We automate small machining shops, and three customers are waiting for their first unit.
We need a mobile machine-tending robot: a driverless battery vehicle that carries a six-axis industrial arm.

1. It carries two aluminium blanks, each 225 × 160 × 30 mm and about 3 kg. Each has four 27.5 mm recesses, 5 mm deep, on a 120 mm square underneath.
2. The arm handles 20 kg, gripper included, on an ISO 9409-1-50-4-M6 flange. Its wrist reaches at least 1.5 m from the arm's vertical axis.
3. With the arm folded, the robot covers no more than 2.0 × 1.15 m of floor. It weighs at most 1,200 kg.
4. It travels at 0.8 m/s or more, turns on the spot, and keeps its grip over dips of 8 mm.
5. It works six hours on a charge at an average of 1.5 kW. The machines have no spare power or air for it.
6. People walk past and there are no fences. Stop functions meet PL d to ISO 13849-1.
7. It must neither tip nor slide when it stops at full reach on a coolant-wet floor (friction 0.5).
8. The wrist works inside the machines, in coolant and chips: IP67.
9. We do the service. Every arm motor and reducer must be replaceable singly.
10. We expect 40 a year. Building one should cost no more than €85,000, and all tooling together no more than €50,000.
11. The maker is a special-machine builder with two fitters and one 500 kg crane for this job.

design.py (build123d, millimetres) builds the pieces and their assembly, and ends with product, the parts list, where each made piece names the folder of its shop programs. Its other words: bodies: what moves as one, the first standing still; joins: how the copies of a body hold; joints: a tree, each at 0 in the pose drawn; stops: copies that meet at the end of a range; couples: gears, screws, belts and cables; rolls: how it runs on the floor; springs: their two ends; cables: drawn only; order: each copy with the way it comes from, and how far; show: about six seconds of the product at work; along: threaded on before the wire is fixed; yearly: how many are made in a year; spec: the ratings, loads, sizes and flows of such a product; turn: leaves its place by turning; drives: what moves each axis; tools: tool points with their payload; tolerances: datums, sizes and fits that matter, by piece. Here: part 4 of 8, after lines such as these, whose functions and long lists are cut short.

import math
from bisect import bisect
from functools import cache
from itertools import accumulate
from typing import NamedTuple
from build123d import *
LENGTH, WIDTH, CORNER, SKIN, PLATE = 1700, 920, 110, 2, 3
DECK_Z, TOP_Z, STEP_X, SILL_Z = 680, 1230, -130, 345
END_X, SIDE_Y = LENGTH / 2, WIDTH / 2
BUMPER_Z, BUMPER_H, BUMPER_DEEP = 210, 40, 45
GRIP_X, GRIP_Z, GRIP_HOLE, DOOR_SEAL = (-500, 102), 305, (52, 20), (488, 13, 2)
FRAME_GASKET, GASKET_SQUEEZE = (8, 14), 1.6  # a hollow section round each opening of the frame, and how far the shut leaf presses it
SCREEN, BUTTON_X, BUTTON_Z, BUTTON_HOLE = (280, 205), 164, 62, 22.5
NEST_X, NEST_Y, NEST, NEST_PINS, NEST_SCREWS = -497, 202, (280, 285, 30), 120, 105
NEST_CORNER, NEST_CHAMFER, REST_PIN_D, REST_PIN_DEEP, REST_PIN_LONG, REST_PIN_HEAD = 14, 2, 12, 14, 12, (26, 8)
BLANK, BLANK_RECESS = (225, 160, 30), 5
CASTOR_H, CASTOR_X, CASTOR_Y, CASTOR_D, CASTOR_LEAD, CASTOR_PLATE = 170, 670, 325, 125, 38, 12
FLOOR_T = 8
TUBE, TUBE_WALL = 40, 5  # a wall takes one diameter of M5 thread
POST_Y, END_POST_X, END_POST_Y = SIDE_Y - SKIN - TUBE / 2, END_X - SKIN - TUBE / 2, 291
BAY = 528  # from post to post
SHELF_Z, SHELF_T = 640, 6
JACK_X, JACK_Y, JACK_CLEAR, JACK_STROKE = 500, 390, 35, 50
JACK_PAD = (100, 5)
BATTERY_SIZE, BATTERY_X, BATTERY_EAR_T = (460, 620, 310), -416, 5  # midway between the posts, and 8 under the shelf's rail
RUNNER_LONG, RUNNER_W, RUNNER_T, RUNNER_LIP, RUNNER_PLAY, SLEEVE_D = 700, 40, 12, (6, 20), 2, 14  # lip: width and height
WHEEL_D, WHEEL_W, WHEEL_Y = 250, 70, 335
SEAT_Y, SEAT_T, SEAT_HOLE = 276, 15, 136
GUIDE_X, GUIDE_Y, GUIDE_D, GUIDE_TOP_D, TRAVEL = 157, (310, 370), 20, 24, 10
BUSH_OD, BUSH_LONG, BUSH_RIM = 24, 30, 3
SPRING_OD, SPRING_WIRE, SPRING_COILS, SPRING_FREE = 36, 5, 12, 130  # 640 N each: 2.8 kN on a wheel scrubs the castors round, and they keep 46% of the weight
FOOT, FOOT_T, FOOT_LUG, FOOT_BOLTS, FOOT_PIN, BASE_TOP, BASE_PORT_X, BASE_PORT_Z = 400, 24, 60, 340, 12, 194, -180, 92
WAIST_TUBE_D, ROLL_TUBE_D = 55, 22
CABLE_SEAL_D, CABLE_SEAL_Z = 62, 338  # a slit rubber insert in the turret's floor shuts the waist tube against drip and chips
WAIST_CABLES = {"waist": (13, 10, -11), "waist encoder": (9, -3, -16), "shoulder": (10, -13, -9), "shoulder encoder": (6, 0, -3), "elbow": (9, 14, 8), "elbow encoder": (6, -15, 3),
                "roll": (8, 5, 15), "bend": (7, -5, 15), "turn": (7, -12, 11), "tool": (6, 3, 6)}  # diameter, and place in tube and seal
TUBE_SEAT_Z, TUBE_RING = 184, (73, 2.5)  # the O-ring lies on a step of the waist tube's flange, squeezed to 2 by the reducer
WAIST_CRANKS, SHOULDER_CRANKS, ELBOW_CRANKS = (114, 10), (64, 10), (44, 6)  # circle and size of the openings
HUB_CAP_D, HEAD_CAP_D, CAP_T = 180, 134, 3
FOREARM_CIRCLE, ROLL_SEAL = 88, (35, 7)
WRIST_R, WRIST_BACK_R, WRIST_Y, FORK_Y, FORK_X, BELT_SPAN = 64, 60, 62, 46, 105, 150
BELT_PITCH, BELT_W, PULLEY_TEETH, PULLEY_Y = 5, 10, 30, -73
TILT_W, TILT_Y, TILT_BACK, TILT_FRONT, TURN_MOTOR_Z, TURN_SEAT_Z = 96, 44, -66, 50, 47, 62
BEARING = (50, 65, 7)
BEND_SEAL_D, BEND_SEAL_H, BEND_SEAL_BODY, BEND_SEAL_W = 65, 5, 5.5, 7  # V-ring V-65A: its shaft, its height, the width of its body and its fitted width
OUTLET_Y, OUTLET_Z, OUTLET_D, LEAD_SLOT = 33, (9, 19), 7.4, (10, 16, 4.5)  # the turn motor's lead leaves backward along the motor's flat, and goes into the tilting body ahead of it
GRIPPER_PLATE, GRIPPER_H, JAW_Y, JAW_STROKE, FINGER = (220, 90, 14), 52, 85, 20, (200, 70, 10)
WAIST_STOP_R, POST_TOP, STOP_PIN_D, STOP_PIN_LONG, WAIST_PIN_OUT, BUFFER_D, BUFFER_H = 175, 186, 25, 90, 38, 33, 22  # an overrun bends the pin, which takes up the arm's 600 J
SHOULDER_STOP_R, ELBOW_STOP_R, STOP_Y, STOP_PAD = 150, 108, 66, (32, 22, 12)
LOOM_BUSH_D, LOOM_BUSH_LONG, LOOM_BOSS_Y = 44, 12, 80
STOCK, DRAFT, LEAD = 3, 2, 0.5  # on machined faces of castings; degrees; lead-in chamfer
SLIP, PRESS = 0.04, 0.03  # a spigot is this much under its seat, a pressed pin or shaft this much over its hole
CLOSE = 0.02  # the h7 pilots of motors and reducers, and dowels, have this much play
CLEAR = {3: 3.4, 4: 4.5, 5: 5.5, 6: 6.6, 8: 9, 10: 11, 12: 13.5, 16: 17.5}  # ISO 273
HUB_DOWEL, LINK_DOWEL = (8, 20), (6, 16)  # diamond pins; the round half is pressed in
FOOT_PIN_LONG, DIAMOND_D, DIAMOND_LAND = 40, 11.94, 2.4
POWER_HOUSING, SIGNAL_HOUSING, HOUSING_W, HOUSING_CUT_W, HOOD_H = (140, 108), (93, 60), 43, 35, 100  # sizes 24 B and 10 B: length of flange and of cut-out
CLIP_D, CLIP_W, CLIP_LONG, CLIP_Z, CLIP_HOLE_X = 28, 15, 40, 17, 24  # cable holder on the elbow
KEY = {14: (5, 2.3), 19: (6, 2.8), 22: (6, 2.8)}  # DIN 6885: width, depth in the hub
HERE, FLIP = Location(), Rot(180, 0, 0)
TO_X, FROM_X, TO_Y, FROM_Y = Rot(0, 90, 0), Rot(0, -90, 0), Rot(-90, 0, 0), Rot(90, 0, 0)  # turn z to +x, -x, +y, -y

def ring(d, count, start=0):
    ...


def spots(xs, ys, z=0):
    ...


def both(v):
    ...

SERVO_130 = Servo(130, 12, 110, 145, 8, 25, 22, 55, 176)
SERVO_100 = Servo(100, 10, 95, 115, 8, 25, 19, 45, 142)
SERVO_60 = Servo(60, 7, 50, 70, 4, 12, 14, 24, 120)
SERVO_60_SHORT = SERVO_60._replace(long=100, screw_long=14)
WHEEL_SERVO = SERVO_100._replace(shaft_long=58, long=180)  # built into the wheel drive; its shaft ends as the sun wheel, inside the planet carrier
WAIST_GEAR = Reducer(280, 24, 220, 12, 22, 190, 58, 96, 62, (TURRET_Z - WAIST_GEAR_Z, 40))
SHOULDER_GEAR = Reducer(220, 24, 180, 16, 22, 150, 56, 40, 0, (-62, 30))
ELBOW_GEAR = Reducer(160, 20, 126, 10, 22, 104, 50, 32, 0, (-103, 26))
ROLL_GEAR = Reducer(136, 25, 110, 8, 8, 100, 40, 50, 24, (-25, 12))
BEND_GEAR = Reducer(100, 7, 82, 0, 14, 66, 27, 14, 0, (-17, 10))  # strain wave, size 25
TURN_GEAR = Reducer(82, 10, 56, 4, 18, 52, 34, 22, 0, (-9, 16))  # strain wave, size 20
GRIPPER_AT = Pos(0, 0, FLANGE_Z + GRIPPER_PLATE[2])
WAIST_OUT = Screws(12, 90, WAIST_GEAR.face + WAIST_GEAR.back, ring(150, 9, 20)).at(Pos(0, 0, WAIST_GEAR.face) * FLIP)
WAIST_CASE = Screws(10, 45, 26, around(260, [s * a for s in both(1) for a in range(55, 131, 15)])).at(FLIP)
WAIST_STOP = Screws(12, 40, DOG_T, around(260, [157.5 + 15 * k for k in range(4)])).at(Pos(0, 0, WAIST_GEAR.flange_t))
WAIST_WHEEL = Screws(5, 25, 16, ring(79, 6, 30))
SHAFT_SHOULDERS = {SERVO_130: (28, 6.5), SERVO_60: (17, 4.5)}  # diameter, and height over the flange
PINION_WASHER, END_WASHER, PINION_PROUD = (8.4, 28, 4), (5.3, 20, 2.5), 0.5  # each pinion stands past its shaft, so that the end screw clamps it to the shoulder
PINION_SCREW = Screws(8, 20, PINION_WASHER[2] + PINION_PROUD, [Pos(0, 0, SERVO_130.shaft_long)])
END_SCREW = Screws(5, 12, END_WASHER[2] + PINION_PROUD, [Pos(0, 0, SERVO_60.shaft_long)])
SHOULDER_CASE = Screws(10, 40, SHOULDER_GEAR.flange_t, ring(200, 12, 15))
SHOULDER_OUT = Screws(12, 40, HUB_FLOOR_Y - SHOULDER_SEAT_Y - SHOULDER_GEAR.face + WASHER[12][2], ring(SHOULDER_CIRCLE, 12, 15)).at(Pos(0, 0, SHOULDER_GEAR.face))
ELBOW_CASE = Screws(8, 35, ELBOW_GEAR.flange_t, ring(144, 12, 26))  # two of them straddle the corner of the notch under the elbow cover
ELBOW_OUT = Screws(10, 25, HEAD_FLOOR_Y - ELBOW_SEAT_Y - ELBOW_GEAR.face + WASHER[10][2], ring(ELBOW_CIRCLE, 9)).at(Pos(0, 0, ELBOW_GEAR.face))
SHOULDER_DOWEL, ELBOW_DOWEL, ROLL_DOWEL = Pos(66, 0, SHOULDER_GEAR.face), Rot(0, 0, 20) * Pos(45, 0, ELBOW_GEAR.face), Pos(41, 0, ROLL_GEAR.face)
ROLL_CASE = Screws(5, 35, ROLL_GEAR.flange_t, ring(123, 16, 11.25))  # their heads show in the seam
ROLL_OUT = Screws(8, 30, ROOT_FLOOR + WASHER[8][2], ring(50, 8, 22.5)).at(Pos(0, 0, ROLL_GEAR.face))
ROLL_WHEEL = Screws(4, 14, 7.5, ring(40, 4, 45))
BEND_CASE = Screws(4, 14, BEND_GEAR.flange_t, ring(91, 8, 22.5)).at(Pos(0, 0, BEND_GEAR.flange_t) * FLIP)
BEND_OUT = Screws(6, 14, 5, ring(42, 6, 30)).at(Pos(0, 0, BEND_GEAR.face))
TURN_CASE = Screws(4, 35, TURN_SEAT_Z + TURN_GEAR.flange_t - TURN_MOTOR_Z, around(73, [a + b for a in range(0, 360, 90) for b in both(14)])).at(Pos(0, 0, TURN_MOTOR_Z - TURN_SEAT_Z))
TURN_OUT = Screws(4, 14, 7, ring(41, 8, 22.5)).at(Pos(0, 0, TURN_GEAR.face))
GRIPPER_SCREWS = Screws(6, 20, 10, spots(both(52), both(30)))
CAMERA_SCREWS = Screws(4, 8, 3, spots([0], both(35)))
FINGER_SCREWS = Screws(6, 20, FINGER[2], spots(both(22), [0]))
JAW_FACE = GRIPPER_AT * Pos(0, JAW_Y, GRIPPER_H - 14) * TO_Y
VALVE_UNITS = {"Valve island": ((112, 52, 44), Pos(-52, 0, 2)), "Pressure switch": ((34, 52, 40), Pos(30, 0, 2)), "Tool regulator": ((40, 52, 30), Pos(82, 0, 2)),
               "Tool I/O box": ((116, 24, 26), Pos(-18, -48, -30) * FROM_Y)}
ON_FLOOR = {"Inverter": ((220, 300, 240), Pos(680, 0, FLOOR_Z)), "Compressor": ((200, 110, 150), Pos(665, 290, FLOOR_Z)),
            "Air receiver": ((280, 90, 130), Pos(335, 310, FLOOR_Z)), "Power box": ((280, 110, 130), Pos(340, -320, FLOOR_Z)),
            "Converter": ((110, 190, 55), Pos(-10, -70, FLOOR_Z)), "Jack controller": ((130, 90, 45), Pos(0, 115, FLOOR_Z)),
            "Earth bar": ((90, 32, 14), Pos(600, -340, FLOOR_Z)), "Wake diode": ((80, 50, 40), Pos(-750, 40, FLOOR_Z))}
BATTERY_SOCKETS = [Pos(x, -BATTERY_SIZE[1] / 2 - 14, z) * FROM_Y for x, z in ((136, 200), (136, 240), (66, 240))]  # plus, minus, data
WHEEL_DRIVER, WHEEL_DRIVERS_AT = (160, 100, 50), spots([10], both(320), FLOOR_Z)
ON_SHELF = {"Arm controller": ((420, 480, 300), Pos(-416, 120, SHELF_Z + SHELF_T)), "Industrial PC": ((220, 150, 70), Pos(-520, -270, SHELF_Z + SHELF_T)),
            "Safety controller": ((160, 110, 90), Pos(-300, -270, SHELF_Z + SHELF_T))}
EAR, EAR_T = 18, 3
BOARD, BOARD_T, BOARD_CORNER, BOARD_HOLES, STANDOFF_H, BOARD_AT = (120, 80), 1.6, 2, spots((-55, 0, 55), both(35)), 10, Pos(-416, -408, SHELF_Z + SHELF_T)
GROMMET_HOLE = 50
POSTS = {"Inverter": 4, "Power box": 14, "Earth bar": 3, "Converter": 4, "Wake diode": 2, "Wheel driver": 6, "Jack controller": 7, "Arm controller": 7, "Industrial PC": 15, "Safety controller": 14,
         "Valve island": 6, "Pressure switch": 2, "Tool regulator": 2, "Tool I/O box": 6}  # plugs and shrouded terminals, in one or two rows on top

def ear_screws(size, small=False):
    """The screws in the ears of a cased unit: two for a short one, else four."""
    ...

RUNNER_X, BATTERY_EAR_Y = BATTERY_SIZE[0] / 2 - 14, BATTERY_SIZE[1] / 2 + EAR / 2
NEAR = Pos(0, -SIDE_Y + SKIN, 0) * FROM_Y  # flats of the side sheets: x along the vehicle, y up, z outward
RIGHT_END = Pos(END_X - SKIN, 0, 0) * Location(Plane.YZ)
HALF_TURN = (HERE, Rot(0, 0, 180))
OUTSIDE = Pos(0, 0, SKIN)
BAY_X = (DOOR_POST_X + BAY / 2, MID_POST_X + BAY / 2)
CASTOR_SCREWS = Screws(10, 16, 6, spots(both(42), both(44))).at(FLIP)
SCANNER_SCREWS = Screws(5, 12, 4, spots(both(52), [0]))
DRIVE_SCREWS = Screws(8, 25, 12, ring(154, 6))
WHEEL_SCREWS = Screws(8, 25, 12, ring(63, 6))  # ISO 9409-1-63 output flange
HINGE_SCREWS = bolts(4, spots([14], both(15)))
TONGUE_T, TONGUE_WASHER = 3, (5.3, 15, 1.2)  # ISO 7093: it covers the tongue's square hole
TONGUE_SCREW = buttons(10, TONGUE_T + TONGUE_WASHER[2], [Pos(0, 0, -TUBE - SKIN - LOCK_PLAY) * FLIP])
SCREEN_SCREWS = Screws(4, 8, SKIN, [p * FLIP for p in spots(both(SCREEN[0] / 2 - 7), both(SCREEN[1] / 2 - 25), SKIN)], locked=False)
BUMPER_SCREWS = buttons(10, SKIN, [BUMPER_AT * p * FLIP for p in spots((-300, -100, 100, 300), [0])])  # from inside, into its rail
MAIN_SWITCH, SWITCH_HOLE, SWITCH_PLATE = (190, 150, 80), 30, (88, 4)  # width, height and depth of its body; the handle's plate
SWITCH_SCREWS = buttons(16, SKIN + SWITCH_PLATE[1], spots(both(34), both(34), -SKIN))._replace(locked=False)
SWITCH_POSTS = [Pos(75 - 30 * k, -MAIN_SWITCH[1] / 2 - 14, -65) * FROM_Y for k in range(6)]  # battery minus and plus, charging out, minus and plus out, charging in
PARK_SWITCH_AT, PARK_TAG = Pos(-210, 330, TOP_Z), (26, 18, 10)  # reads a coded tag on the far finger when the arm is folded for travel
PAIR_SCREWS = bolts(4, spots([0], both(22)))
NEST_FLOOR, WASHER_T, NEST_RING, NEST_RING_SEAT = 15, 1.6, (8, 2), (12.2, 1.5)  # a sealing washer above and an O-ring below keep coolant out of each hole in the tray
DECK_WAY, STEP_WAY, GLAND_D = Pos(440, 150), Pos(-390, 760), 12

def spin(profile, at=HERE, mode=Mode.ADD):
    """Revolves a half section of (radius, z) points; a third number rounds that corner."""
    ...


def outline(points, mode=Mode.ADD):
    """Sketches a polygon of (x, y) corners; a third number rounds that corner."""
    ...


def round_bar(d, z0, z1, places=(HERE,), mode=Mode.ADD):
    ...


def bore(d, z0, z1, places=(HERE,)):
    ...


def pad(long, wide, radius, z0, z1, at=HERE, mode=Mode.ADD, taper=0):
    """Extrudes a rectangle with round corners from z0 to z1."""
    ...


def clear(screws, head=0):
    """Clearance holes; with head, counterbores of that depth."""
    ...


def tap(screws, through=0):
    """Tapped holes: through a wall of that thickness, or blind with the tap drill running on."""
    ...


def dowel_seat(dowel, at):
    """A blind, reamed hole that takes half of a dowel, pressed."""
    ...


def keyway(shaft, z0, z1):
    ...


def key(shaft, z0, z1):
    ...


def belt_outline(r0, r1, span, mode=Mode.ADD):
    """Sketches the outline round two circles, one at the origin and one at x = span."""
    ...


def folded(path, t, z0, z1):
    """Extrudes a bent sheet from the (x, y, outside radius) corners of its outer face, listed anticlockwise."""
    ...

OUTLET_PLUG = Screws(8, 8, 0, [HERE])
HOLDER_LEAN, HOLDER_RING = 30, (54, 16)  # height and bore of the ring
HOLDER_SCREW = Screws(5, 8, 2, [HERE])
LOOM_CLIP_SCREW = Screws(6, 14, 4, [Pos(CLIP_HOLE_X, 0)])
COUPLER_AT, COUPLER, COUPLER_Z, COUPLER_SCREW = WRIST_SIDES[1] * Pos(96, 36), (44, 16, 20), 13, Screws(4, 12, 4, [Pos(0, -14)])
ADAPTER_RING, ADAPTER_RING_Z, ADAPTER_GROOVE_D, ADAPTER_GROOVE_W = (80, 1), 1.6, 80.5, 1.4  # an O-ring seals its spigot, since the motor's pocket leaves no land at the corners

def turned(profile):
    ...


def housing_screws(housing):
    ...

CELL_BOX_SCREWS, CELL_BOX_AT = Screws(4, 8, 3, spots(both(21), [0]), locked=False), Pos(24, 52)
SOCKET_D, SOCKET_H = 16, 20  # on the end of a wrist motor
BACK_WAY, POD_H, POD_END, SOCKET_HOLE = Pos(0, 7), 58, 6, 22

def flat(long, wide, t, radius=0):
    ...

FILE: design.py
def rotor_profile(motor, gap):
    """Shaft, magnet drum, brake disc and encoder disc; with a gap, the room round them."""
    s, drum, long, run = motor.shaft / 2, 0.26 * motor.flange + 8 * gap, motor.long, 4 * gap
    return [(0, 14 - long - run), (0.2 * motor.flange + run, 14 - long - run), (0.2 * motor.flange + run, 16 - long + run), (s + gap, 16 - long + run),
            (s + gap, -0.76 * long - run), (drum, -0.76 * long - run), (drum, -0.72 * long + run), (s + gap, -0.72 * long + run),
            (s + gap, -0.64 * long - gap), (drum, -0.64 * long - gap), (drum, -0.16 * long + gap), (s + gap, -0.16 * long + gap)]

def servo_housing(motor):
    f, back = motor.flange, 0.82 * motor.long
    with BuildPart() as housing:
        pad(f, f, 0, -motor.flange_t, 0)
        round_bar(motor.circle + 2 * motor.screw, -motor.flange_t, 0, mode=Mode.INTERSECT)
        round_bar(motor.pilot - CLOSE, 0, 3 if f < 100 else 5)
        with BuildSketch(Plane.XY.offset(-back)):
            RegularPolygon(f / 2 - 1, 8, major_radius=False, rotation=22.5)
        extrude(amount=back - motor.flange_t)
        spin([(0, -back), (0.44 * f, -back), (0.42 * f, 8 - motor.long, 3), (0.22 * f, 8 - motor.long), (0.2 * f, -motor.long), (0, -motor.long)])  # encoder cap
        if f >= 100:
            for turn in (0, 90, 180, 270):  # flutes
                for y in both(0.12 * f):
                    pad(5, 0.07 * f, 0, 14 - back, -motor.flange_t - 10, Rot(0, 0, turn) * Pos(f / 2 - 1, y), Mode.SUBTRACT)
            for z, d in ((16 - back, 28), (18 - motor.long, 18)):  # power and encoder plugs
                spin([(0, 0.4 * f), (d / 2, 0.4 * f), (d / 2, f / 2 + 26), (d / 2 - 4, f / 2 + 30), (d / 2 - 4, f / 2 + 42), (0, f / 2 + 42)], Pos(0, 0, z) * TO_X)
            round_bar(0.07 * f, 5 - motor.long, 9 - motor.long, ring(0.66 * f, 4, 45))  # heads of the cap's screws
        elif motor is SERVO_60:
            spin([(0, -motor.long), (SOCKET_D / 2, -motor.long), (SOCKET_D / 2, -motor.long - SOCKET_H, 2), (0, -motor.long - SOCKET_H)])  # hybrid socket with its plug
        else:
            back, front = (z - TURN_MOTOR_Z for z in OUTLET_Z)
            round_bar(OUTLET_D, back, front, [Pos(0, OUTLET_Y)])  # angled outlet of the lead
            pad(6, 6, 0, back, front, Pos(0, OUTLET_Y - 3))
        spin([*rotor_profile(motor, 0.05), (motor.shaft / 2 + 0.05, 6), (0, 6)], mode=Mode.SUBTRACT)
        if motor in SHAFT_SHOULDERS:
            bore(SHAFT_SHOULDERS[motor][0] + 0.1, -motor.flange_t - 0.2, 6)
        clear(motor.screws)
    return housing.part


def servo_rotor(motor):
    with BuildPart() as rotor:
        r, tip = motor.shaft / 2, motor.shaft_long
        spin([*rotor_profile(motor, 0), (r, tip - LEAD), (r - LEAD, tip), (0, tip)])
        key(motor.shaft, 0.5 * tip, tip - 2)
        if motor in SHAFT_SHOULDERS:
            d, high = SHAFT_SHOULDERS[motor]
            round_bar(d, -motor.flange_t, high)
            tap(PINION_SCREW if motor is SERVO_130 else END_SCREW)
    return rotor.part


def race(gear):
    """Where the case's ring of pins or rollers reaches into the output."""
    long = gear.back + gear.flange_t + gear.front
    return gear.output / 2, 0.46 * gear.output, 0.3 * long - gear.back, 0.7 * long - gear.back


def reducer_case(gear, screws, tapped=False):
    (r, inner, z0, z1), body, end = race(gear), gear.spigot / 2 - CLOSE / 2, gear.flange_t + gear.front
    nose = body if gear is not TURN_GEAR else 32
    rear = [(r + 0.05, -gear.back), (body - LEAD, -gear.back), (body, LEAD - gear.back), (body, 0)] if gear.back else [(r + 0.05, 0)]
    with BuildPart() as case:
        spin([*rear, (gear.flange / 2, 0), (gear.flange / 2, gear.flange_t), (nose, gear.flange_t), (nose, end - LEAD), (nose - LEAD, end), (r + 0.05, end), (r + 0.05, z1), (inner, z1), (inner, z0), (r + 0.05, z0)])
        if tapped:
            tap(screws, through=gear.flange_t)
            tap(WAIST_STOP, through=gear.flange_t)
        else:
            bore(CLEAR[screws.d], -1, gear.flange_t + 0.01, [Pos(p.position.X, p.position.Y) for p in screws.places])
    return case.part


def reducer_output(gear, screws, through=False, dowel=None, cranks=None):
    (r, inner, z0, z1), pin, last = race(gear), gear.input / 2 + 0.05, gear.input_z[1]
    r -= SLIP / 2
    with BuildPart() as output:
        spin([(pin, -gear.back), (r, -gear.back), (r, z0 - 0.05), (inner - 0.3, z0 - 0.05), (inner - 0.3, z1 + 0.05), (r, z1 + 0.05), (r, gear.face - LEAD), (r - LEAD, gear.face),
              (gear.bore / 2, gear.face), (gear.bore / 2, last + 0.05), (pin + 2, last + 0.05), (pin + 2, last - 4.05), (pin, last - 4.05)])
        clear(screws) if through else tap(screws)
        if dowel:
            dowel_seat(HUB_DOWEL, dowel)
        if cranks:
            bore(cranks[1], -gear.back, gear.face, ring(cranks[0], 3))
    return output.part


def reducer_input(gear, motor=None, screws=None):
    r, (first, last) = gear.input / 2, gear.input_z
    with BuildPart() as shaft:
        spin([(gear.bore / 2, first), (r, first), (r, last - 4), (r + 2, last - 4), (r + 2, last), (gear.bore / 2, last)])
        if motor:
            bore(motor.shaft + SLIP, first, first + motor.shaft_long - 4)
            keyway(motor.shaft, first, first + motor.shaft_long - 4)
        elif screws:
            spin([(gear.bore / 2, first), (gear.bore / 2 + 2 - SLIP / 2, first), (gear.bore / 2 + 2 - SLIP / 2, first - 4), (gear.bore / 2, first - 4)])
            tap(screws.at(gear_seat(gear)))
        else:
            key(gear.input, first + 1, first + 12)
    return shaft.part


def gear_seat(gear):
    return Pos(0, 0, gear.input_z[0]) * FLIP


PULLEY_R = PULLEY_TEETH * BELT_PITCH / (2 * math.pi) - 0.572  # HTD 5M
SET_SCREW_LONG = 10
PULLEY_SCREWS = [Pos(0, 0, (BELT_W + 3) / 2) * side * Pos(0, 0, seat + SET_SCREW_LONG) for side, seat in ((TO_X, SERVO_60.shaft / 2 + KEY[14][1] - 0.3), (TO_Y, SERVO_60.shaft / 2))]  # on the key and on the shaft


def timing_pulley(flanges):
    with BuildPart() as pulley:
        with BuildSketch():
            Circle(PULLEY_R)
            with PolarLocations(PULLEY_R - 0.6, PULLEY_TEETH):
                Circle(1.55, mode=Mode.SUBTRACT)
        extrude(amount=BELT_W + 3)
        for z in flanges:
            round_bar(2 * PULLEY_R + 5, z, z + 1)
        bore(SERVO_60.shaft + CLOSE, 0, BELT_W + 3)
        keyway(SERVO_60.shaft, 0, BELT_W + 3)
        bore(4, -SET_SCREW_LONG - 1, 8, PULLEY_SCREWS)
    return pulley.part


@cache
def make_set_screw():
    with BuildPart() as screw:
        spin([(0, -SET_SCREW_LONG), (1.25, -SET_SCREW_LONG), (2, 0.75 - SET_SCREW_LONG), (2, 0), (0, 0)])
        with BuildSketch():
            RegularPolygon(1, 6, major_radius=False)
        extrude(amount=-2.5, mode=Mode.SUBTRACT)
    return screw.part


@cache
def make_bend_belt():
    with BuildPart() as belt:
        with BuildSketch():
            belt_outline(PULLEY_R + 1.75, PULLEY_R + 1.75, BELT_SPAN)
            belt_outline(PULLEY_R, PULLEY_R, BELT_SPAN, Mode.SUBTRACT)
            with Locations(*spots(range(3 * BELT_PITCH, BELT_SPAN - 2 * BELT_PITCH, BELT_PITCH), both(PULLEY_R - 0.3))):
                Circle(1.5)
        extrude(amount=BELT_W)
    return belt.part


def annulus(inner, outer, z0, z1):
    return turned([(inner / 2, z0), (outer / 2, z0), (outer / 2, z1), (inner / 2, z1)])


def bearing_ring(outer):
    d, od, wide = BEARING
    mid, face, s = (d + od) / 4, (od if outer else d) / 2, 0.05 if outer else -0.05
    return turned([(face, 0), (face, wide), (mid + s, wide), (mid + s, wide - 2 + s), (mid + 1 + s, wide - 2 + s), (mid + 1 + s, 2 - s), (mid + s, 2 - s), (mid + s, 0)])


def shaft_seal(shaft, outside, wide):
    lip, heel, r = shaft / 2 - 0.4, shaft / 2 + 2.5, outside / 2
    return turned([(r + 0.15, 0), (r + 0.15, wide), (heel, wide), (lip, 3), (lip, 2), (heel, 2), (heel + 1, wide - 2), (r - 2, wide - 2), (r - 2, 0)])


@cache
def make_waist_seal():
    return shaft_seal(WAIST_TUBE_D, 72, 8)


@cache
def make_roll_seal():
    return shaft_seal(ROLL_TUBE_D, *ROLL_SEAL)


@cache
def make_bend_seal():  # stretched onto the pivot; its greased lip runs on the tilting body's milled side, outside the bearing
    r, rim, front = BEND_SEAL_D / 2, BEND_SEAL_D / 2 + BEND_SEAL_H, BEND_SEAL_W - BEND_SEAL_BODY
    return turned([(r - 0.8, front), (r - 0.8, BEND_SEAL_W), (rim - 2, BEND_SEAL_W), (rim, front + 2), (r + 1.5, front + 2), (r + 1.5, front + 1), (rim + 0.5, 0.6), (rim, -0.4)])


def o_ring(size):
    with BuildPart() as ring:
        Torus(sum(size) / 2, size[1] / 2)
    return ring.part


@cache
def make_tube_ring():
    return o_ring(TUBE_RING)


@cache
def make_adapter_ring():
    return o_ring(ADAPTER_RING)


@cache
def make_nest_ring():
    return o_ring(NEST_RING)


def dowel_pin(d, long):
    r, half = d / 2, long / 2
    return turned([(0, -half), (r - 0.5, -half), (r, 1 - half), (r, half - 1), (r - 0.5, half), (0, half)])


def diamond_pin(d, long):
    """A pin that clocks a piece on its pilot: the half that stands out is ground to f7, and relieved along x, toward the pilot."""
    with BuildPart() as pin:
        add(dowel_pin(d, long))
        with BuildSketch(mode=Mode.PRIVATE) as head:
            Circle((d - CLOSE) / 2)
            outline([(0.4 * d, 0), (0, 0.75 * d), (-0.4 * d, 0), (0, -0.75 * d)], Mode.INTERSECT)
        with BuildSketch():
            Circle(d)
            add(head.sketch, mode=Mode.SUBTRACT)
        extrude(amount=long, mode=Mode.SUBTRACT)
    return pin.part


@cache
def make_hub_dowel():
    return diamond_pin(*HUB_DOWEL)


@cache
def make_link_dowel():
    return diamond_pin(*LINK_DOWEL)


@cache
def make_stop_pad():
    return flat(*STOP_PAD, 3)


@cache
def make_stop_pin():
    r = STOP_PIN_D / 2
    return turned([(0, -STOP_PIN_LONG), (r - 0.8, -STOP_PIN_LONG), (r, 3 - STOP_PIN_LONG), (r, -1), (r - 0.8, 0), (8, 0), (8, -24), (7, -24), (7, -30), (0, -33)])  # a puller takes it by its thread


@cache
def make_loom_bush():
    r = LOOM_BUSH_D / 2
    return turned([(r - 3, -LOOM_BUSH_LONG), (r + 0.4, 2 - LOOM_BUSH_LONG), (r + 0.4, 0), (r + 3, 0), (r + 3, 3), (r - 3, 3), (r - 5, 1), (r - 5, 2 - LOOM_BUSH_LONG)])


@cache
def make_cable_seal():  # its slits are left out
    r = CABLE_SEAL_D / 2
    with BuildPart() as seal:
        spin([(0, -7), (r - 0.5, -7), (r + 0.4, -6), (r + 0.4, 0), (r + 3, 0), (r + 3, 2), (0, 2)])
        for d, x, y in WAIST_CABLES.values():
            bore(d, -7, 2, [Pos(x, y)])
    return seal.part


@cache
def make_loom_clip():
    with BuildPart() as clip:
        loop = Pos(0, 0, CLIP_Z) * TO_Y
        round_bar(2 * CLIP_Z - 1, *both(CLIP_W / 2), [loop])
        pad(CLIP_LONG, CLIP_W, 3, 0, LOOM_CLIP_SCREW.grip, Pos(CLIP_HOLE_X + 8 - CLIP_LONG / 2, 0))
        bore(CLIP_D, *both(CLIP_W / 2), [loop])
        clear(LOOM_CLIP_SCREW)
    return clip.part


HOLDER_BLADE = Pos(0, 10, 1) * Rot(-HOLDER_LEAN, 0, 0)


@cache
def make_hose_holder():
    high, inside = HOLDER_RING
    with BuildPart() as holder:
        pad(14, 20, 2, 0, HOLDER_SCREW.grip, Pos(0, 2.5))
        pad(12, 1.6, 0, 0, high, HOLDER_BLADE)
        loop = HOLDER_BLADE * Pos(0, 0, high) * TO_X
        round_bar(inside + 5, -7, 7, [loop])
        bore(inside, -7, 7, [loop])
        clear(HOLDER_SCREW)
    return holder.part


@cache
def make_lead_coupler():
    long, wide, high = COUPLER
    with BuildPart() as coupler:
        pad(long, wide, 2, 0, high)
        pad(12, 16, 3, 0, COUPLER_SCREW.grip, Pos(0, -12))
        clear(COUPLER_SCREW)
    return coupler.part


@cache
def make_workpiece():  # the recesses locate it on the nest's pins
    with BuildPart() as blank:
        pad(*BLANK[:2], 6, 0, BLANK[2])
        bore(REST_PIN_HEAD[0] + 1.5, 0, BLANK_RECESS, spots(both(NEST_PINS / 2), both(NEST_PINS / 2)))
    return blank.part


@cache
def make_grease_nipple():
    return turned([(0, -6), (3, -6), (3, 0), (4, 0), (4, 3), (2, 4), (2, 6), (3.2, 7), (3.2, 8.5), (1.5, 10), (0, 10)])


def grommet(t):
    r = GROMMET_HOLE / 2
    return turned([(r - 4, -2), (r + 2, -2), (r + 2, 0), (r, 0), (r, t), (r + 4, t), (r + 4, t + 2), (r - 4, t + 3)])


def heavy_connector(housing, gland):
    """A bulkhead housing with its insert, and the hood that two levers lock on it."""
    long, cut = housing
    with BuildPart() as connector:
        pad(HOUSING_W, long, 3, 0, 3)
        pad(HOUSING_W, long - 20, 4, 0, HOOD_H - 20)
        pad(HOUSING_W + 6, long - 44, 2, 18, 34)
        pad(HOUSING_CUT_W - 2, cut - 2, 2, -14, 0)
        round_bar(gland, 0, HOOD_H)
        clear(housing_screws(housing))
    return connector.part


@cache
def make_base_connector():
    return heavy_connector(POWER_HOUSING, 38)


@cache
def make_signal_connector():
    return heavy_connector(SIGNAL_HOUSING, 26)


@cache
def make_encoder_cells():
    with BuildPart() as box:
        pad(52, 22, 3, 0, 3)
        pad(32, 22, 3, 0, 54)
        clear(CELL_BOX_SCREWS)
    return box.part


@cache
def make_gripper_body():
    with BuildPart() as body:
        pad(90, 88, 4, 0, GRIPPER_H)
        pad(116, 76, 6, 0, GRIPPER_SCREWS.grip)
        clear(GRIPPER_SCREWS)
        for side in HALF_TURN:
            bore(40.1, 2 - JAW_STROKE, 10, [side * PISTON_AT])
            bore(16.1, 0, 50, [side * PISTON_AT])
            bore(8.1, -50, 50, [side * GUIDE_ROD_AT])
    return body.part


PISTON_AT, GUIDE_ROD_AT = Pos(22, 0, GRIPPER_H / 2) * TO_Y, Pos(-39, 0, GRIPPER_H - 6.5) * TO_Y


@cache
def make_gripper_jaw():
    with BuildPart() as jaw:
        pad(90, 16, 2, 4, GRIPPER_H, Pos(0, JAW_Y - 8))
        round_bar(40, 2, 10, [PISTON_AT])
        round_bar(16, 2, JAW_Y - 8, [PISTON_AT])
        round_bar(8, -10, JAW_Y - 8, [GUIDE_ROD_AT])
        tap(FINGER_SCREWS.at(JAW_FACE).seen_from(GRIPPER_AT), through=16)
    return jaw.part


@cache
def make_camera():
    with BuildPart() as camera:
        pad(30, 82, 4, 0, CAMERA_SCREWS.grip)
        pad(44, 56, 5, 0, 38)
        spin([(0, 38), (14, 38), (14, 52), (23, 52), (23, 64), (13, 64), (12, 60), (0, 60)])  # lens and ring light
        clear(CAMERA_SCREWS)
    return camera.part


SIZES = {"Wheel driver": WHEEL_DRIVER, **{name: size for name, (size, _) in {**ON_FLOOR, **ON_SHELF, **VALVE_UNITS}.items()}}


def post_tops(name):
    (long, wide, high), count, small = SIZES[name], POSTS[name], name in VALVE_UNITS
    row = count if small or long >= 20 * count else math.ceil(count / 2)
    return [Pos(long * ((k % row + 0.5) / row - 0.5), (0.25 if k < row else -0.25) * wide, high + (10 if small else 14)) for k in range(count)]


def cased(name, ribs=0):
    """A unit in a case with two mounting ears, and ribs, plugs and shrouded terminals on its top."""
    (long, wide, high), size, small = SIZES[name], SIZES[name], name in VALVE_UNITS
    screws = ear_screws(size, small)
    with BuildPart() as unit:
        pad(long, wide + (24 if small else 2 * EAR), 2, 0, screws.grip)
        pad(long, wide, 3, 0, high)
        for k in range(1, ribs + 1):
            pad(2 if small else 5, wide + 2, 0, high - (10 if small else 14), high, Pos(long * (k / (ribs + 1) - 0.5), 0), Mode.SUBTRACT)
        round_bar(8 if small else 16, -16, 0, post_tops(name))
        bore(CLEAR[4] if small else 1.25 * screws.d, 0, screws.grip, screws.places)
    return unit.part


@cache
def make_compressor():
    long, wide, high = size = ON_FLOOR["Compressor"][0]
    with BuildPart() as unit:
        pad(long, wide + 2 * EAR, 2, 0, EAR_T)
        pad(120, 60, 5, 0, 20)
        round_bar(wide - 14, -long / 2, long / 2, [Pos(0, 0, 60) * TO_X])
        pad(64, 64, 8, 60, high, Pos(-55, 0))
        clear(ear_screws(size))
    return unit.part


@cache
def make_air_receiver():
    long, wide, high = size = ON_FLOOR["Air receiver"][0]
    with BuildPart() as tank:
        pad(long, wide + 2 * EAR, 2, 0, EAR_T)
        pad(long - 90, 40, 4, 0, 20)
        spin([(0, -long / 2), (wide / 2, -long / 2, 35), (wide / 2, long / 2, 35), (0, long / 2)], Pos(0, 0, 55) * TO_X)
        spin([(0, 4 - long / 2), (wide / 2 - 3, 4 - long / 2, 32), (wide / 2 - 3, long / 2 - 4, 32), (0, long / 2 - 4)], Pos(0, 0, 55) * TO_X, Mode.SUBTRACT)
        round_bar(16, 98, high, spots(both(60), [0]))
        bore(6, 90, high, spots(both(60), [0]))
        clear(ear_screws(size))
    return tank.part


DRIVE_PLUG, DRIVE_MOTOR_AT = Pos(0, 0, -150) * TO_X, Pos(0, 0, -20)
SUN_ROOM = [(WHEEL_SERVO.shaft / 2 + 0.05, WHEEL_SERVO.shaft_long + 0.5), (0, WHEEL_SERVO.shaft_long + 0.5)]


@cache
def make_drive_case():
    with BuildPart() as case:
        with BuildSketch(Plane.XY.offset(-170)):
            RegularPolygon(52, 8, major_radius=False, rotation=22.5)
        extrude(amount=150)
        spin([(0, -200), (42, -200), (44, -170), (50, -20), (SEAT_HOLE / 2 - 0.3, -20), (SEAT_HOLE / 2 - 0.3, 0), (86, 0), (86, 12), (56, 12), (56, 58),
              (40.05, 58), (40.05, 40.05), (46, 40.05), (46, 19.95), (0, 19.95)])
        round_bar(22, 40, 64, [DRIVE_PLUG])  # plug
        spin([*rotor_profile(WHEEL_SERVO, 0.05), *SUN_ROOM], DRIVE_MOTOR_AT, Mode.SUBTRACT)
        clear(DRIVE_SCREWS)
    return case.part


@cache
def make_drive_rotor():  # the planets between it and the output are left out
    return turned([*rotor_profile(WHEEL_SERVO, 0), (WHEEL_SERVO.shaft / 2, WHEEL_SERVO.shaft_long), (0, WHEEL_SERVO.shaft_long)])


WHEEL_FACE = 62


@cache
def make_drive_output():
    with BuildPart() as output:
        spin([(0, 20), (45.5, 20), (45.5, 40), (40, 40), (40, WHEEL_FACE), (19.98, WHEEL_FACE), (19.98, WHEEL_FACE + 6), (0, WHEEL_FACE + 6)])
        bore(WHEEL_SERVO.shaft + 0.5, 0, SUN_ROOM[0][1], [DRIVE_MOTOR_AT])
        tap(WHEEL_SCREWS.at(Pos(0, 0, WHEEL_FACE)))
    return output.part


WHEEL_EDGES = [WHEEL_Y + s - SEAT_Y - WHEEL_FACE for s in both(WHEEL_W / 2)]


@cache
def make_wheel_hub():
    z0, z1 = WHEEL_EDGES
    with BuildPart() as hub:
        spin([(20, 0), (98, 0, 4), (100, z0), (108, z0), (108, z1), (100, z1), (98, 12, 4), (20, 12)])
        clear(WHEEL_SCREWS)
    return hub.part


@cache
def make_wheel_tyre():
    z0, z1 = WHEEL_EDGES
    return turned([(108, z0), (WHEEL_D / 2, z0, 5), (WHEEL_D / 2, z1, 5), (108, z1)])


@cache
def make_guide_bush():
    return turned([(GUIDE_D / 2, BUSH_RIM - BUSH_LONG), (BUSH_OD / 2, BUSH_RIM - BUSH_LONG), (BUSH_OD / 2, 0), (SPRING_OD / 2, 0), (SPRING_OD / 2, BUSH_RIM), (GUIDE_D / 2, BUSH_RIM)])


CASTOR_AXLE = Pos(-CASTOR_LEAD, 0, CASTOR_D / 2 - CASTOR_H) * TO_Y


@cache
def make_castor_top():
    with BuildPart() as top:
        pad(110, 112, 10, -6, 0)
        spin([(0, -6), (42, -6), (42, -20), (30.05, -20), (30.05, -16.05), (35, -16.05), (35, -9.95), (0, -9.95)])
        clear(CASTOR_SCREWS)
    return top.part


@cache
def make_castor_fork():
    z = CASTOR_D / 2 - CASTOR_H
    with BuildPart() as fork:
        spin([(0, -10), (34.5, -10), (34.5, -16), (30, -16), (30, -21), (42, -21), (42, -32), (0, -32)])
        for y in (32, -26):
            with BuildSketch(Plane.XZ.offset(-y)):
                outline([(26, -24), (-40, -24), (-CASTOR_LEAD - 18, z - 16, 12), (-CASTOR_LEAD + 14, z - 16, 12)])
            extrude(amount=6)
        round_bar(20, -32, 32, [CASTOR_AXLE])
    return fork.part


@cache
def make_castor_wheel():
    return turned([(10.05, -25.9), (20, -25.9), (20, -15), (46, -15), (48, -25), (CASTOR_D / 2, -25, 4), (CASTOR_D / 2, 25, 4), (48, 25), (46, 15), (20, 15), (20, 25.9), (10.05, 25.9)])


JACK_FOOT, JACK_GUIDE, JACK_HEAD = JACK_CLEAR - CASTOR_H, -115, (-42, -12)
JACK_PLUG = Pos(0, 170, -42) * TO_Y


@cache
def make_jack_case():
    with BuildPart() as case:
        pad(110, 112, 10, -6, 0)
        spin([(0, -6), (38, -6), (38, -36), (30, -42), (30, JACK_GUIDE), (0, JACK_GUIDE)])
        round_bar(56, -150, 0, [JACK_PLUG])  # motor
        with BuildSketch(Plane(JACK_PLUG * Pos(0, 0, -196))):  # the worm's free end takes a 10 mm socket, from outside under the skirt
            RegularPolygon(5, 6, major_radius=False)
        extrude(amount=-28)
        bore(50.1, JACK_HEAD[0] - JACK_STROKE, JACK_HEAD[1])
        bore(45.1, JACK_GUIDE, JACK_HEAD[1])
        clear(CASTOR_SCREWS)
    return case.part


@cache
def make_jack_ram():
    (low, top), r, sole = JACK_HEAD, JACK_PAD[0] / 2, JACK_FOOT + JACK_PAD[1]
    return turned([(0, top), (25, top), (25, low), (22.5, low), (22.5, sole + 16), (r, sole + 8), (r, sole), (0, sole)])


@cache
def make_jack_pad():
    d, t = JACK_PAD
    with BuildPart() as sole:
        round_bar(d, 0, t)
        with BuildSketch():  # grooves let coolant out from under it
            with GridLocations(12, 0, 7, 1):
                Rectangle(2, d + 2)
        extrude(amount=1.5, mode=Mode.SUBTRACT)
    return sole.part


@cache
def make_scanner():
    with BuildPart() as scanner:
        pad(118, 24, 4, 0, 4)
        pad(88, 84, 20, 0, 46)
        clear(SCANNER_SCREWS)
    return scanner.part


def strip(screws, size, radius):
    """A moulded strip with a screwed foot."""
    reach = max(p.position.X for p in screws.places) + 9
    with BuildPart() as piece:
        pad(2 * reach, size[1], 3, 0, screws.grip)
        pad(size[0], size[1], 3, 0, size[2])
        fillet(piece.edges().group_by(Axis.Z)[-1], radius)
        clear(screws)
    return piece.part


def panel_unit(head, behind=30):
    """A control or lamp for a 22.5 hole: its head's half section, on an M22 barrel."""
    return turned([(0, -behind), (9, -behind), (9, -16), (11, -16), (11, 0), *head])


def hexagon_nut(d, flats, high):
    with BuildPart() as nut:
        with BuildSketch():
            RegularPolygon(flats / 2, 6, major_radius=False)
            Circle(d / 2, mode=Mode.SUBTRACT)
        extrude(amount=high)
    return nut.part


def lock_nut(d, flats, high, overall):
    with BuildPart() as nut:
        add(hexagon_nut(d, flats, high))
        spin([(d / 2, high), (0.47 * flats, high), (0.4 * flats, overall), (d / 2, overall)])
    return nut.part


@cache
def make_selector():
    with BuildPart() as switch:
        add(panel_unit([(14, 0), (14, 6), (0, 8)]))
        pad(6, 24, 2, 4, 20, Rot(0, 0, 30))
    return switch.part


def key_switch(spare):
    with BuildPart() as switch:
        add(panel_unit([(14, 0), (14, 6), (9, 8), (0, 8)]))
        pad(2.5, 8, 0, 8, 14)
        round_bar(22, -2, 2, [Pos(0, 0, 22) * TO_X])  # the key's bow
        if spare:  # hangs on the first one's ring; drawn in one with it
            round_bar(22, -1.5, 1.5, [Pos(0, -20, 22) * TO_X])
            pad(2.5, 30, 0, 18, 26, Pos(0, -44))
    return switch.part


@cache
def make_key_selector():
    return key_switch(spare=True)


@cache
def make_brake_release():
    return key_switch(spare=False)


@cache
def make_service_socket():
    return panel_unit([(15, 0), (15, 4), (13, 5), (13, 14, 2), (0, 14)])


@cache
def make_park_switch():
    return panel_unit([(14, 0), (14, 5, 1), (0, 5)])


@cache
def make_park_tag():
    return flat(*PARK_TAG, 3)


@cache
def make_main_switch():
    wide, high, deep = MAIN_SWITCH
    with BuildPart() as switch:
        pad(wide, high, 4, -SKIN - deep, -SKIN)
        round_bar(SWITCH_HOLE - 2, -SKIN, 0)
        round_bar(26, -16, 0, SWITCH_POSTS)
        tap(SWITCH_SCREWS)
    return switch.part


@cache
def make_main_switch_handle():  # drawn in one with its plate
    side, t = SWITCH_PLATE
    with BuildPart() as handle:
        pad(side, side, 8, 0, t)
        spin([(0, t), (34, t), (32, 18, 3), (0, 18)])
        pad(16, 76, 6, 12, 40)
        bore(8, -9, 9, [Pos(0, y, 28) * TO_X for y in (-22, 0, 22)])  # for padlocks
        clear(SWITCH_SCREWS)
    return handle.part


@cache
def make_wake_diode():
    return cased("Wake diode", ribs=1)


def hinge_leaf(moving):
    pin, side = Pos(0, 0, 5) * TO_Y, -1 if moving else 1
    with BuildPart() as leaf:
        pad(18, 50, 3, 0, 4, Pos(15 * side, 0))
        for y0, y1 in [(-8.9, 8.9)] if moving else [(-25, -9), (9, 25)]:
            round_bar(10, y0, y1, [pin])
            pad(10, y1 - y0, 0, 0, 4, Pos(5 * side, (y0 + y1) / 2))
        bore(5.1, -9, 9, [pin]) if moving else round_bar(5, -20, 20, [pin])
        clear(HINGE_SCREWS.at(Rot(0, 0, 180 * moving)))
    return leaf.part


@cache
def make_lock_housing():
    return turned([(6.05, -20), (11, -20), (11, 0), (14, 0), (13, 5), (8.05, 5), (8.05, -0.05), (6.05, -0.05)])


@cache
def make_lock_plug():
    end = TONGUE_SCREW.places[0].position.Z
    with BuildPart() as plug:
        spin([(0, end), (6, end), (6, -22), (7.5, -22), (7.5, -20.05), (6, -20.05), (6, 0), (8, 0), (8, 6), (0, 6)])
        pad(7.9, 7.9, 0, end - 2.9, end)
        pad(26, 6, 2, 5.5, 18)  # wing
        pad(8, 2, 0, 10, 18, mode=Mode.SUBTRACT)  # keyhole
        bore(5, end - 3, end + 7)
    return plug.part


@cache
def make_lock_tongue():
    with BuildPart() as tongue:
        pad(55, 18, 5, 0, TONGUE_T, Pos(17.5, 0))
        pad(8, 8, 0, 0, TONGUE_T, mode=Mode.SUBTRACT)
    return tongue.part


@cache
def make_tongue_washer():
    return washer(*TONGUE_WASHER)


@cache
def make_touchscreen():
    with BuildPart() as screen:
        pad(*SCREEN, 4, 0, 9)
        pad(SCREEN[0] - 30, SCREEN[1] - 25, 3, -32, 0)
        pad(249, 175, 0, 7, 9, mode=Mode.SUBTRACT)
        bore(4, -7.5, 0, SCREEN_SCREWS.seen_from(OUTSIDE).places)
    return screen.part


@cache
def make_corner_sensor():
    with BuildPart() as sensor:
        pad(22, 60, 3, 0, 4)
        pad(14, 20, 2, 0, 32)
        round_bar(14, 0, 85, [Pos(0, 0, 25) * FROM_X])
        pad(44, 44, 6, 6, 48, Pos(-98, 0))
        clear(PAIR_SCREWS)
    return sensor.part


@cache
def make_air_regulator():
    with BuildPart() as unit:
        pad(30, 60, 3, 0, 4)
        pad(30, 20, 2, 0, 16)
        pad(210, 32, 4, 12, 50)
        for x, up, down in ((-70, 18, 60), (0, 44, 40), (70, 18, 75)):  # shut-off valve, regulator and filter
            if x:
                spin([(0, -down), (16, -down, 8), (18, up, 4), (0, up)], Pos(x, 0, 32) * TO_Y * FLIP)
            else:
                round_bar(32, 48, 68)
        clear(PAIR_SCREWS)
    return unit.part


@cache
def make_part_sensor():
    return panel_unit([(15, 0), (15, 3), (10, 4), (10, 36, 2), (0, 36)])


@cache
def make_standoff():
    with BuildPart() as standoff:
        with BuildSketch():
            RegularPolygon(2.75, 6, major_radius=False)
        extrude(amount=STANDOFF_H)
        round_bar(3, -6, 0)
        bore(3, STANDOFF_H - 7, STANDOFF_H)
    return standoff.part


@cache
def make_pendant():
    with BuildPart() as pendant:
        with BuildSketch(Plane.XY.offset(18)):
            outline([(-84, -84, 20), (84, -84, 20), (104, -20, 30), (100, 84, 26), (-100, 84, 26), (-104, -20, 30)])
        extrude(amount=26)
        fillet(pendant.edges().group_by(Axis.Z)[-1], 8)
        for x in both(88):
            pad(16, 100, 6, 0, 20, Pos(x, 16))  # grips
        pad(136, 106, 0, 41, 44, Pos(-4, -10), Mode.SUBTRACT)
        with Locations(*spots([78], range(-50, 30, 14), 44), *spots(range(-60, 41, 20), [60], 44)):  # keys
            Box(10, 9, 3)
        round_bar(12, 40, 49, [Pos(0, 73)])  # mode switch
    return pendant.part


@cache
def make_keyboard():
    with BuildPart() as keyboard:
        pad(304, 96, 5, 0, 14)
        with Locations((0, 0, 16)), GridLocations(16.5, 17, 18, 5):
            Box(13.5, 14, 6)
    return keyboard.part


@cache
def make_mouse():
    with BuildPart() as mouse:
        pad(88, 52, 24, 0, 30)
        fillet(mouse.edges().group_by(Axis.Z)[-1], 20)
    return mouse.part


@cache
def make_monitor():
    with BuildPart() as monitor:
        spin([(0, 0), (82, 0), (82, 6), (24, 16), (0, 16)])
        pad(44, 16, 5, 10, 200, Pos(0, 14))
        pad(360, 226, 5, -6, 8, Pos(0, 0, 204) * FROM_Y)
        pad(340, 200, 0, 7, 8, Pos(0, 0, 207) * FROM_Y, Mode.SUBTRACT)
    return monitor.part


@cache
def make_hand_scanner():
    with BuildPart() as scanner:
        with BuildSketch():
            outline([(-48, -60, 8), (-16, -66, 8), (-22, -14, 8), (6, 10, 8), (44, -12, 8), (62, 12, 8), (6, 52, 14), (-58, -2, 14)])
        extrude(amount=34)
        fillet(scanner.edges().group_by(Axis.Z)[-1], 6)
    return scanner.part


@cache
def make_large_motor():
    return servo_housing(SERVO_130)


@cache
def make_large_motor_rotor():
    return servo_rotor(SERVO_130)


@cache
def make_elbow_motor():
    return servo_housing(SERVO_100)


@cache
def make_elbow_motor_rotor():
    return servo_rotor(SERVO_100)


@cache
def make_wrist_motor():
    return servo_housing(SERVO_60)


@cache
def make_wrist_motor_rotor():
    return servo_rotor(SERVO_60)


@cache
def make_turn_motor():
    return servo_housing(SERVO_60_SHORT)


@cache
def make_turn_motor_rotor():
    return servo_rotor(SERVO_60_SHORT)


@cache
def make_waist_reducer_case():
    return reducer_case(WAIST_GEAR, WAIST_CASE, tapped=True)


@cache
def make_waist_reducer_output():
    return reducer_output(WAIST_GEAR, WAIST_OUT, through=True, cranks=WAIST_CRANKS)


@cache
def make_waist_reducer_input():
    return reducer_input(WAIST_GEAR, screws=WAIST_WHEEL)

@cache
def make_shoulder_reducer_case():
    return reducer_case(SHOULDER_GEAR, SHOULDER_CASE)


@cache
def make_shoulder_reducer_output():
    return reducer_output(SHOULDER_GEAR, SHOULDER_OUT, dowel=SHOULDER_DOWEL, cranks=SHOULDER_CRANKS)


@cache
def make_shoulder_reducer_input():
    return reducer_input(SHOULDER_GEAR, SERVO_130)


@cache
def make_elbow_reducer_case():
    return reducer_case(ELBOW_GEAR, ELBOW_CASE)


@cache
def make_elbow_reducer_output():
    return reducer_output(ELBOW_GEAR, ELBOW_OUT, dowel=ELBOW_DOWEL, cranks=ELBOW_CRANKS)


@cache
def make_elbow_reducer_input():
    return reducer_input(ELBOW_GEAR, SERVO_100)


@cache
def make_roll_reducer_case():
    return reducer_case(ROLL_GEAR, ROLL_CASE)


@cache
def make_roll_reducer_output():
    return reducer_output(ROLL_GEAR, ROLL_OUT, dowel=ROLL_DOWEL)


@cache
def make_roll_reducer_input():
    return reducer_input(ROLL_GEAR, screws=ROLL_WHEEL)


@cache
def make_bend_reducer_case():
    return reducer_case(BEND_GEAR, BEND_CASE)


@cache
def make_bend_reducer_output():
    return reducer_output(BEND_GEAR, BEND_OUT)


@cache
def make_bend_reducer_input():
    return reducer_input(BEND_GEAR)


@cache
def make_turn_reducer_case():
    return reducer_case(TURN_GEAR, TURN_CASE)


@cache
def make_turn_reducer_output():
    return reducer_output(TURN_GEAR, TURN_OUT)


@cache
def make_turn_reducer_input():
    return reducer_input(TURN_GEAR, SERVO_60)


@cache
def make_bend_bearing_outer_ring():
    return bearing_ring(outer=True)


@cache
def make_bend_bearing_inner_ring():
    return bearing_ring(outer=False)


@cache
def make_pinion_washer():
    return washer(*PINION_WASHER)


@cache
def make_end_washer():
    return washer(*END_WASHER)


@cache
def make_foot_dowel():
    r, half = FOOT_PIN / 2, FOOT_PIN_LONG / 2
    return turned([(0, -half), (r - 1, -half), (r, 2 - half), (r, half - 2), (r - 1, half), (0, half)])


@cache
def make_foot_diamond_pin():  # relieved toward the round dowel: the two pitches may differ by 0.26
    with BuildPart() as pin:
        add(make_foot_dowel())
        with BuildSketch(mode=Mode.PRIVATE) as head:
            Circle(DIAMOND_D / 2)
            outline([(0.4 * FOOT_PIN, 0), *[(x, DIAMOND_D / 2) for x in both(DIAMOND_LAND / 2)[::-1]], (-0.4 * FOOT_PIN, 0), *[(x, -DIAMOND_D / 2) for x in both(DIAMOND_LAND / 2)]], Mode.INTERSECT)
        with BuildSketch():
            Circle(FOOT_PIN)
            add(head.sketch, mode=Mode.SUBTRACT)
        extrude(amount=FOOT_PIN_LONG, mode=Mode.SUBTRACT)
    return pin.part


@cache
def make_cap_grommet():
    return grommet(CAP_T)


@cache
def make_wall_grommet():
    with BuildPart() as eye:
        add(grommet(SKIN))
        add(annulus(8, GROMMET_HOLE - 4, 0, SKIN))  # membrane, pierced by the air hose
    return eye.part


@cache
def make_floor_grommet():
    return grommet(FLOOR_T)


@cache
def make_socket_grommet():
    r, lip = SOCKET_HOLE / 2 + 0.2, SOCKET_D / 2 - 0.4
    return turned([(lip, -2), (r, -2), (r + 1, -0.5), (r + 1, 0), (r, 0), (r, POD_END), (r + 3, POD_END), (r + 3, POD_END + 2), (lip, POD_END + 2)])


@cache
def make_cable_gland():
    with BuildPart() as gland:
        add(hexagon_nut(5, 15, 5))
        spin([(2.5, -8), (GLAND_D / 2, -8), (GLAND_D / 2, 7), (7.5, 7), (7.5, 19, 4), (2.5, 19)])
    return gland.part


@cache
def make_gland_nut():
    return hexagon_nut(GLAND_D, 15, -3)


WRIST_PLUG_IN, WRIST_PLUG_OUT, WRIST_PLUG_D = 42, 40, 16  # the inner plug passes the roll tube


@cache
def make_wrist_connector():
    r = WRIST_PLUG_D / 2
    return turned([(0, -WRIST_PLUG_IN), (r, -WRIST_PLUG_IN), (r, -16), (11, -16), (11, 0), (14, 0), (14, 4), (10, 5), (10, WRIST_PLUG_OUT, 2), (0, WRIST_PLUG_OUT)])


@cache
def make_drain_plug():
    return turned([(0, -6), (3, -6), (3, 0), (5, 0), (5, 3), (0, 3)])


@cache
def make_outlet_plug():
    r, long = OUTLET_PLUG.d / 2, OUTLET_PLUG.length
    with BuildPart() as plug:
        spin([(0, -long), (r - 1, -long), (r, 1 - long), (r, 0), (0, 0)])
        with BuildSketch():
            RegularPolygon(2, 6, major_radius=False)
        extrude(amount=-4, mode=Mode.SUBTRACT)
    return plug.part


@cache
def make_valve_island():
    long, wide, high = SIZES["Valve island"]
    with BuildPart() as island:
        add(cased("Valve island", ribs=5))
        for at in post_tops("Valve island"):  # solenoids' plugs
            pad(12, 18, 2, high - 1, high + 9, Pos(at.position.X, -wide / 4))
        for y in both(12):  # silencers
            spin([(0, 0), (6, 0), (5, 12, 2), (0, 12)], Pos(-long / 2, y, 30) * FROM_X)
    return island.part


@cache
def make_pressure_switch():
    return cased("Pressure switch")


@cache
def make_tool_regulator():
    high = SIZES["Tool regulator"][2]
    with BuildPart() as regulator:
        add(cased("Tool regulator"))
        spin([(0, high), (8, high), (8, high + 10), (11, high + 12), (11, high + 26, 3), (0, high + 26)], Pos(0, -12))  # knob
    return regulator.part


@cache
def make_tool_io_box():
    return cased("Tool I/O box")


@cache
def make_battery():
    long, wide, high = BATTERY_SIZE
    with BuildPart() as battery:
        pad(long, wide + 2 * EAR, 2, 0, BATTERY_EAR_T)
        pad(long, wide, 3, 0, high)
        round_bar(28, -15, 0, BATTERY_SOCKETS)
        pad(150, 80, 14, 150, 164, Pos(0, wide / 2))  # handle
        pad(122, 26, 4, 150, 164, Pos(0, wide / 2 + 13), Mode.SUBTRACT)
        bore(10, 0, BATTERY_EAR_T, spots(both(RUNNER_X), both(BATTERY_EAR_Y)))
    return battery.part


@cache
def make_battery_sleeve():
    return annulus(8.4, SLEEVE_D, 0, RUNNER_T)


@cache
def make_jack_controller():
    return cased("Jack controller", ribs=3)


@cache
def make_inverter():
    return cased("Inverter", ribs=9)


@cache
def make_power_box():
    return cased("Power box")


@cache
def make_converter():
    return cased("Converter", ribs=5)


@cache
def make_wheel_driver():
    return cased("Wheel driver", ribs=7)


@cache
def make_arm_controller():
    return cased("Arm controller", ribs=9)


@cache
def make_industrial_pc():
    return cased("Industrial PC", ribs=11)


@cache
def make_safety_controller():
    return cased("Safety controller", ribs=3)


@cache
def make_scanner_window():
    return turned([(0, 46), (38, 46), (32, 76), (36, 76), (36, 82), (0, 82)])


@cache
def make_bumper():  # wraps both corners
    x, y, r = END_X + BUMPER_DEEP, SIDE_Y + BUMPER_DEEP, CORNER + BUMPER_DEEP
    with BuildPart() as bumper:
        folded([(x - r - 4, -y), (x, -y, r), (x, y, r), (x - r - 4, y)], BUMPER_DEEP, BUMPER_Z - BUMPER_H / 2, BUMPER_Z + BUMPER_H / 2)
        outer = lambda p: math.hypot(max(p.X - x + r, 0), max(abs(p.Y) - y + r, 0)) > r - 1
        fillet([e for e in bumper.edges().filter_by(Plane.XY) if outer(e @ 0.5)], 14)
        tap(BUMPER_SCREWS)
    return bumper.part


@cache
def make_skirt_grip():
    long, wide = GRIP_HOLE
    with BuildPart() as grip:
        pad(long + 6, wide + 6, 12, 0, 2)
        pad(long - 0.2, wide - 0.2, 9, -12, 0)
        for y in both(wide / 2 - 0.5):  # barbs
            pad(20, 2, 0, -SKIN - 2, -SKIN, Pos(0, y))
        pad(long - 3, wide - 3, 7.5, -10.5, 2, mode=Mode.SUBTRACT)
    return grip.part


@cache
def make_door_seal():
    return flat(*DOOR_SEAL)


SILL_TOP, UNDER_DECK = SILL_Z + TUBE, DECK_Z - PLATE - TUBE
OPENINGS = {"Upper door gasket": (NEAR * Pos(BAY_X[0], 0), BAY - TUBE, SHELF_Z + SHELF_T, TOP_Z - PLATE - TUBE), "Lower door gasket": (NEAR * Pos(BAY_X[0], 0), BAY - TUBE, SILL_TOP, SHELF_Z - TUBE),
            "Hatch gasket": (NEAR * Pos(BAY_X[1], 0), BAY - TUBE, SILL_TOP, UNDER_DECK), "End door gasket": (RIGHT_END, 2 * END_POST_Y - TUBE, SILL_TOP, UNDER_DECK)}  # face, width, sill and lintel


def frame_gasket(name):  # its section is drawn solid
    (_, wide, low, high), (band, deep) = OPENINGS[name], FRAME_GASKET
    with BuildPart() as gasket:
        with BuildSketch():
            Rectangle(wide, high - low)
            RectangleRounded(wide - 2 * band, high - low - 2 * band, 2, mode=Mode.SUBTRACT)
        extrude(amount=-deep)
    return gasket.part


@cache
def make_upper_door_gasket():
    return frame_gasket("Upper door gasket")


@cache
def make_lower_door_gasket():
    return frame_gasket("Lower door gasket")


@cache
def make_hatch_gasket():
    return frame_gasket("Hatch gasket")


@cache
def make_end_door_gasket():
    return frame_gasket("End door gasket")
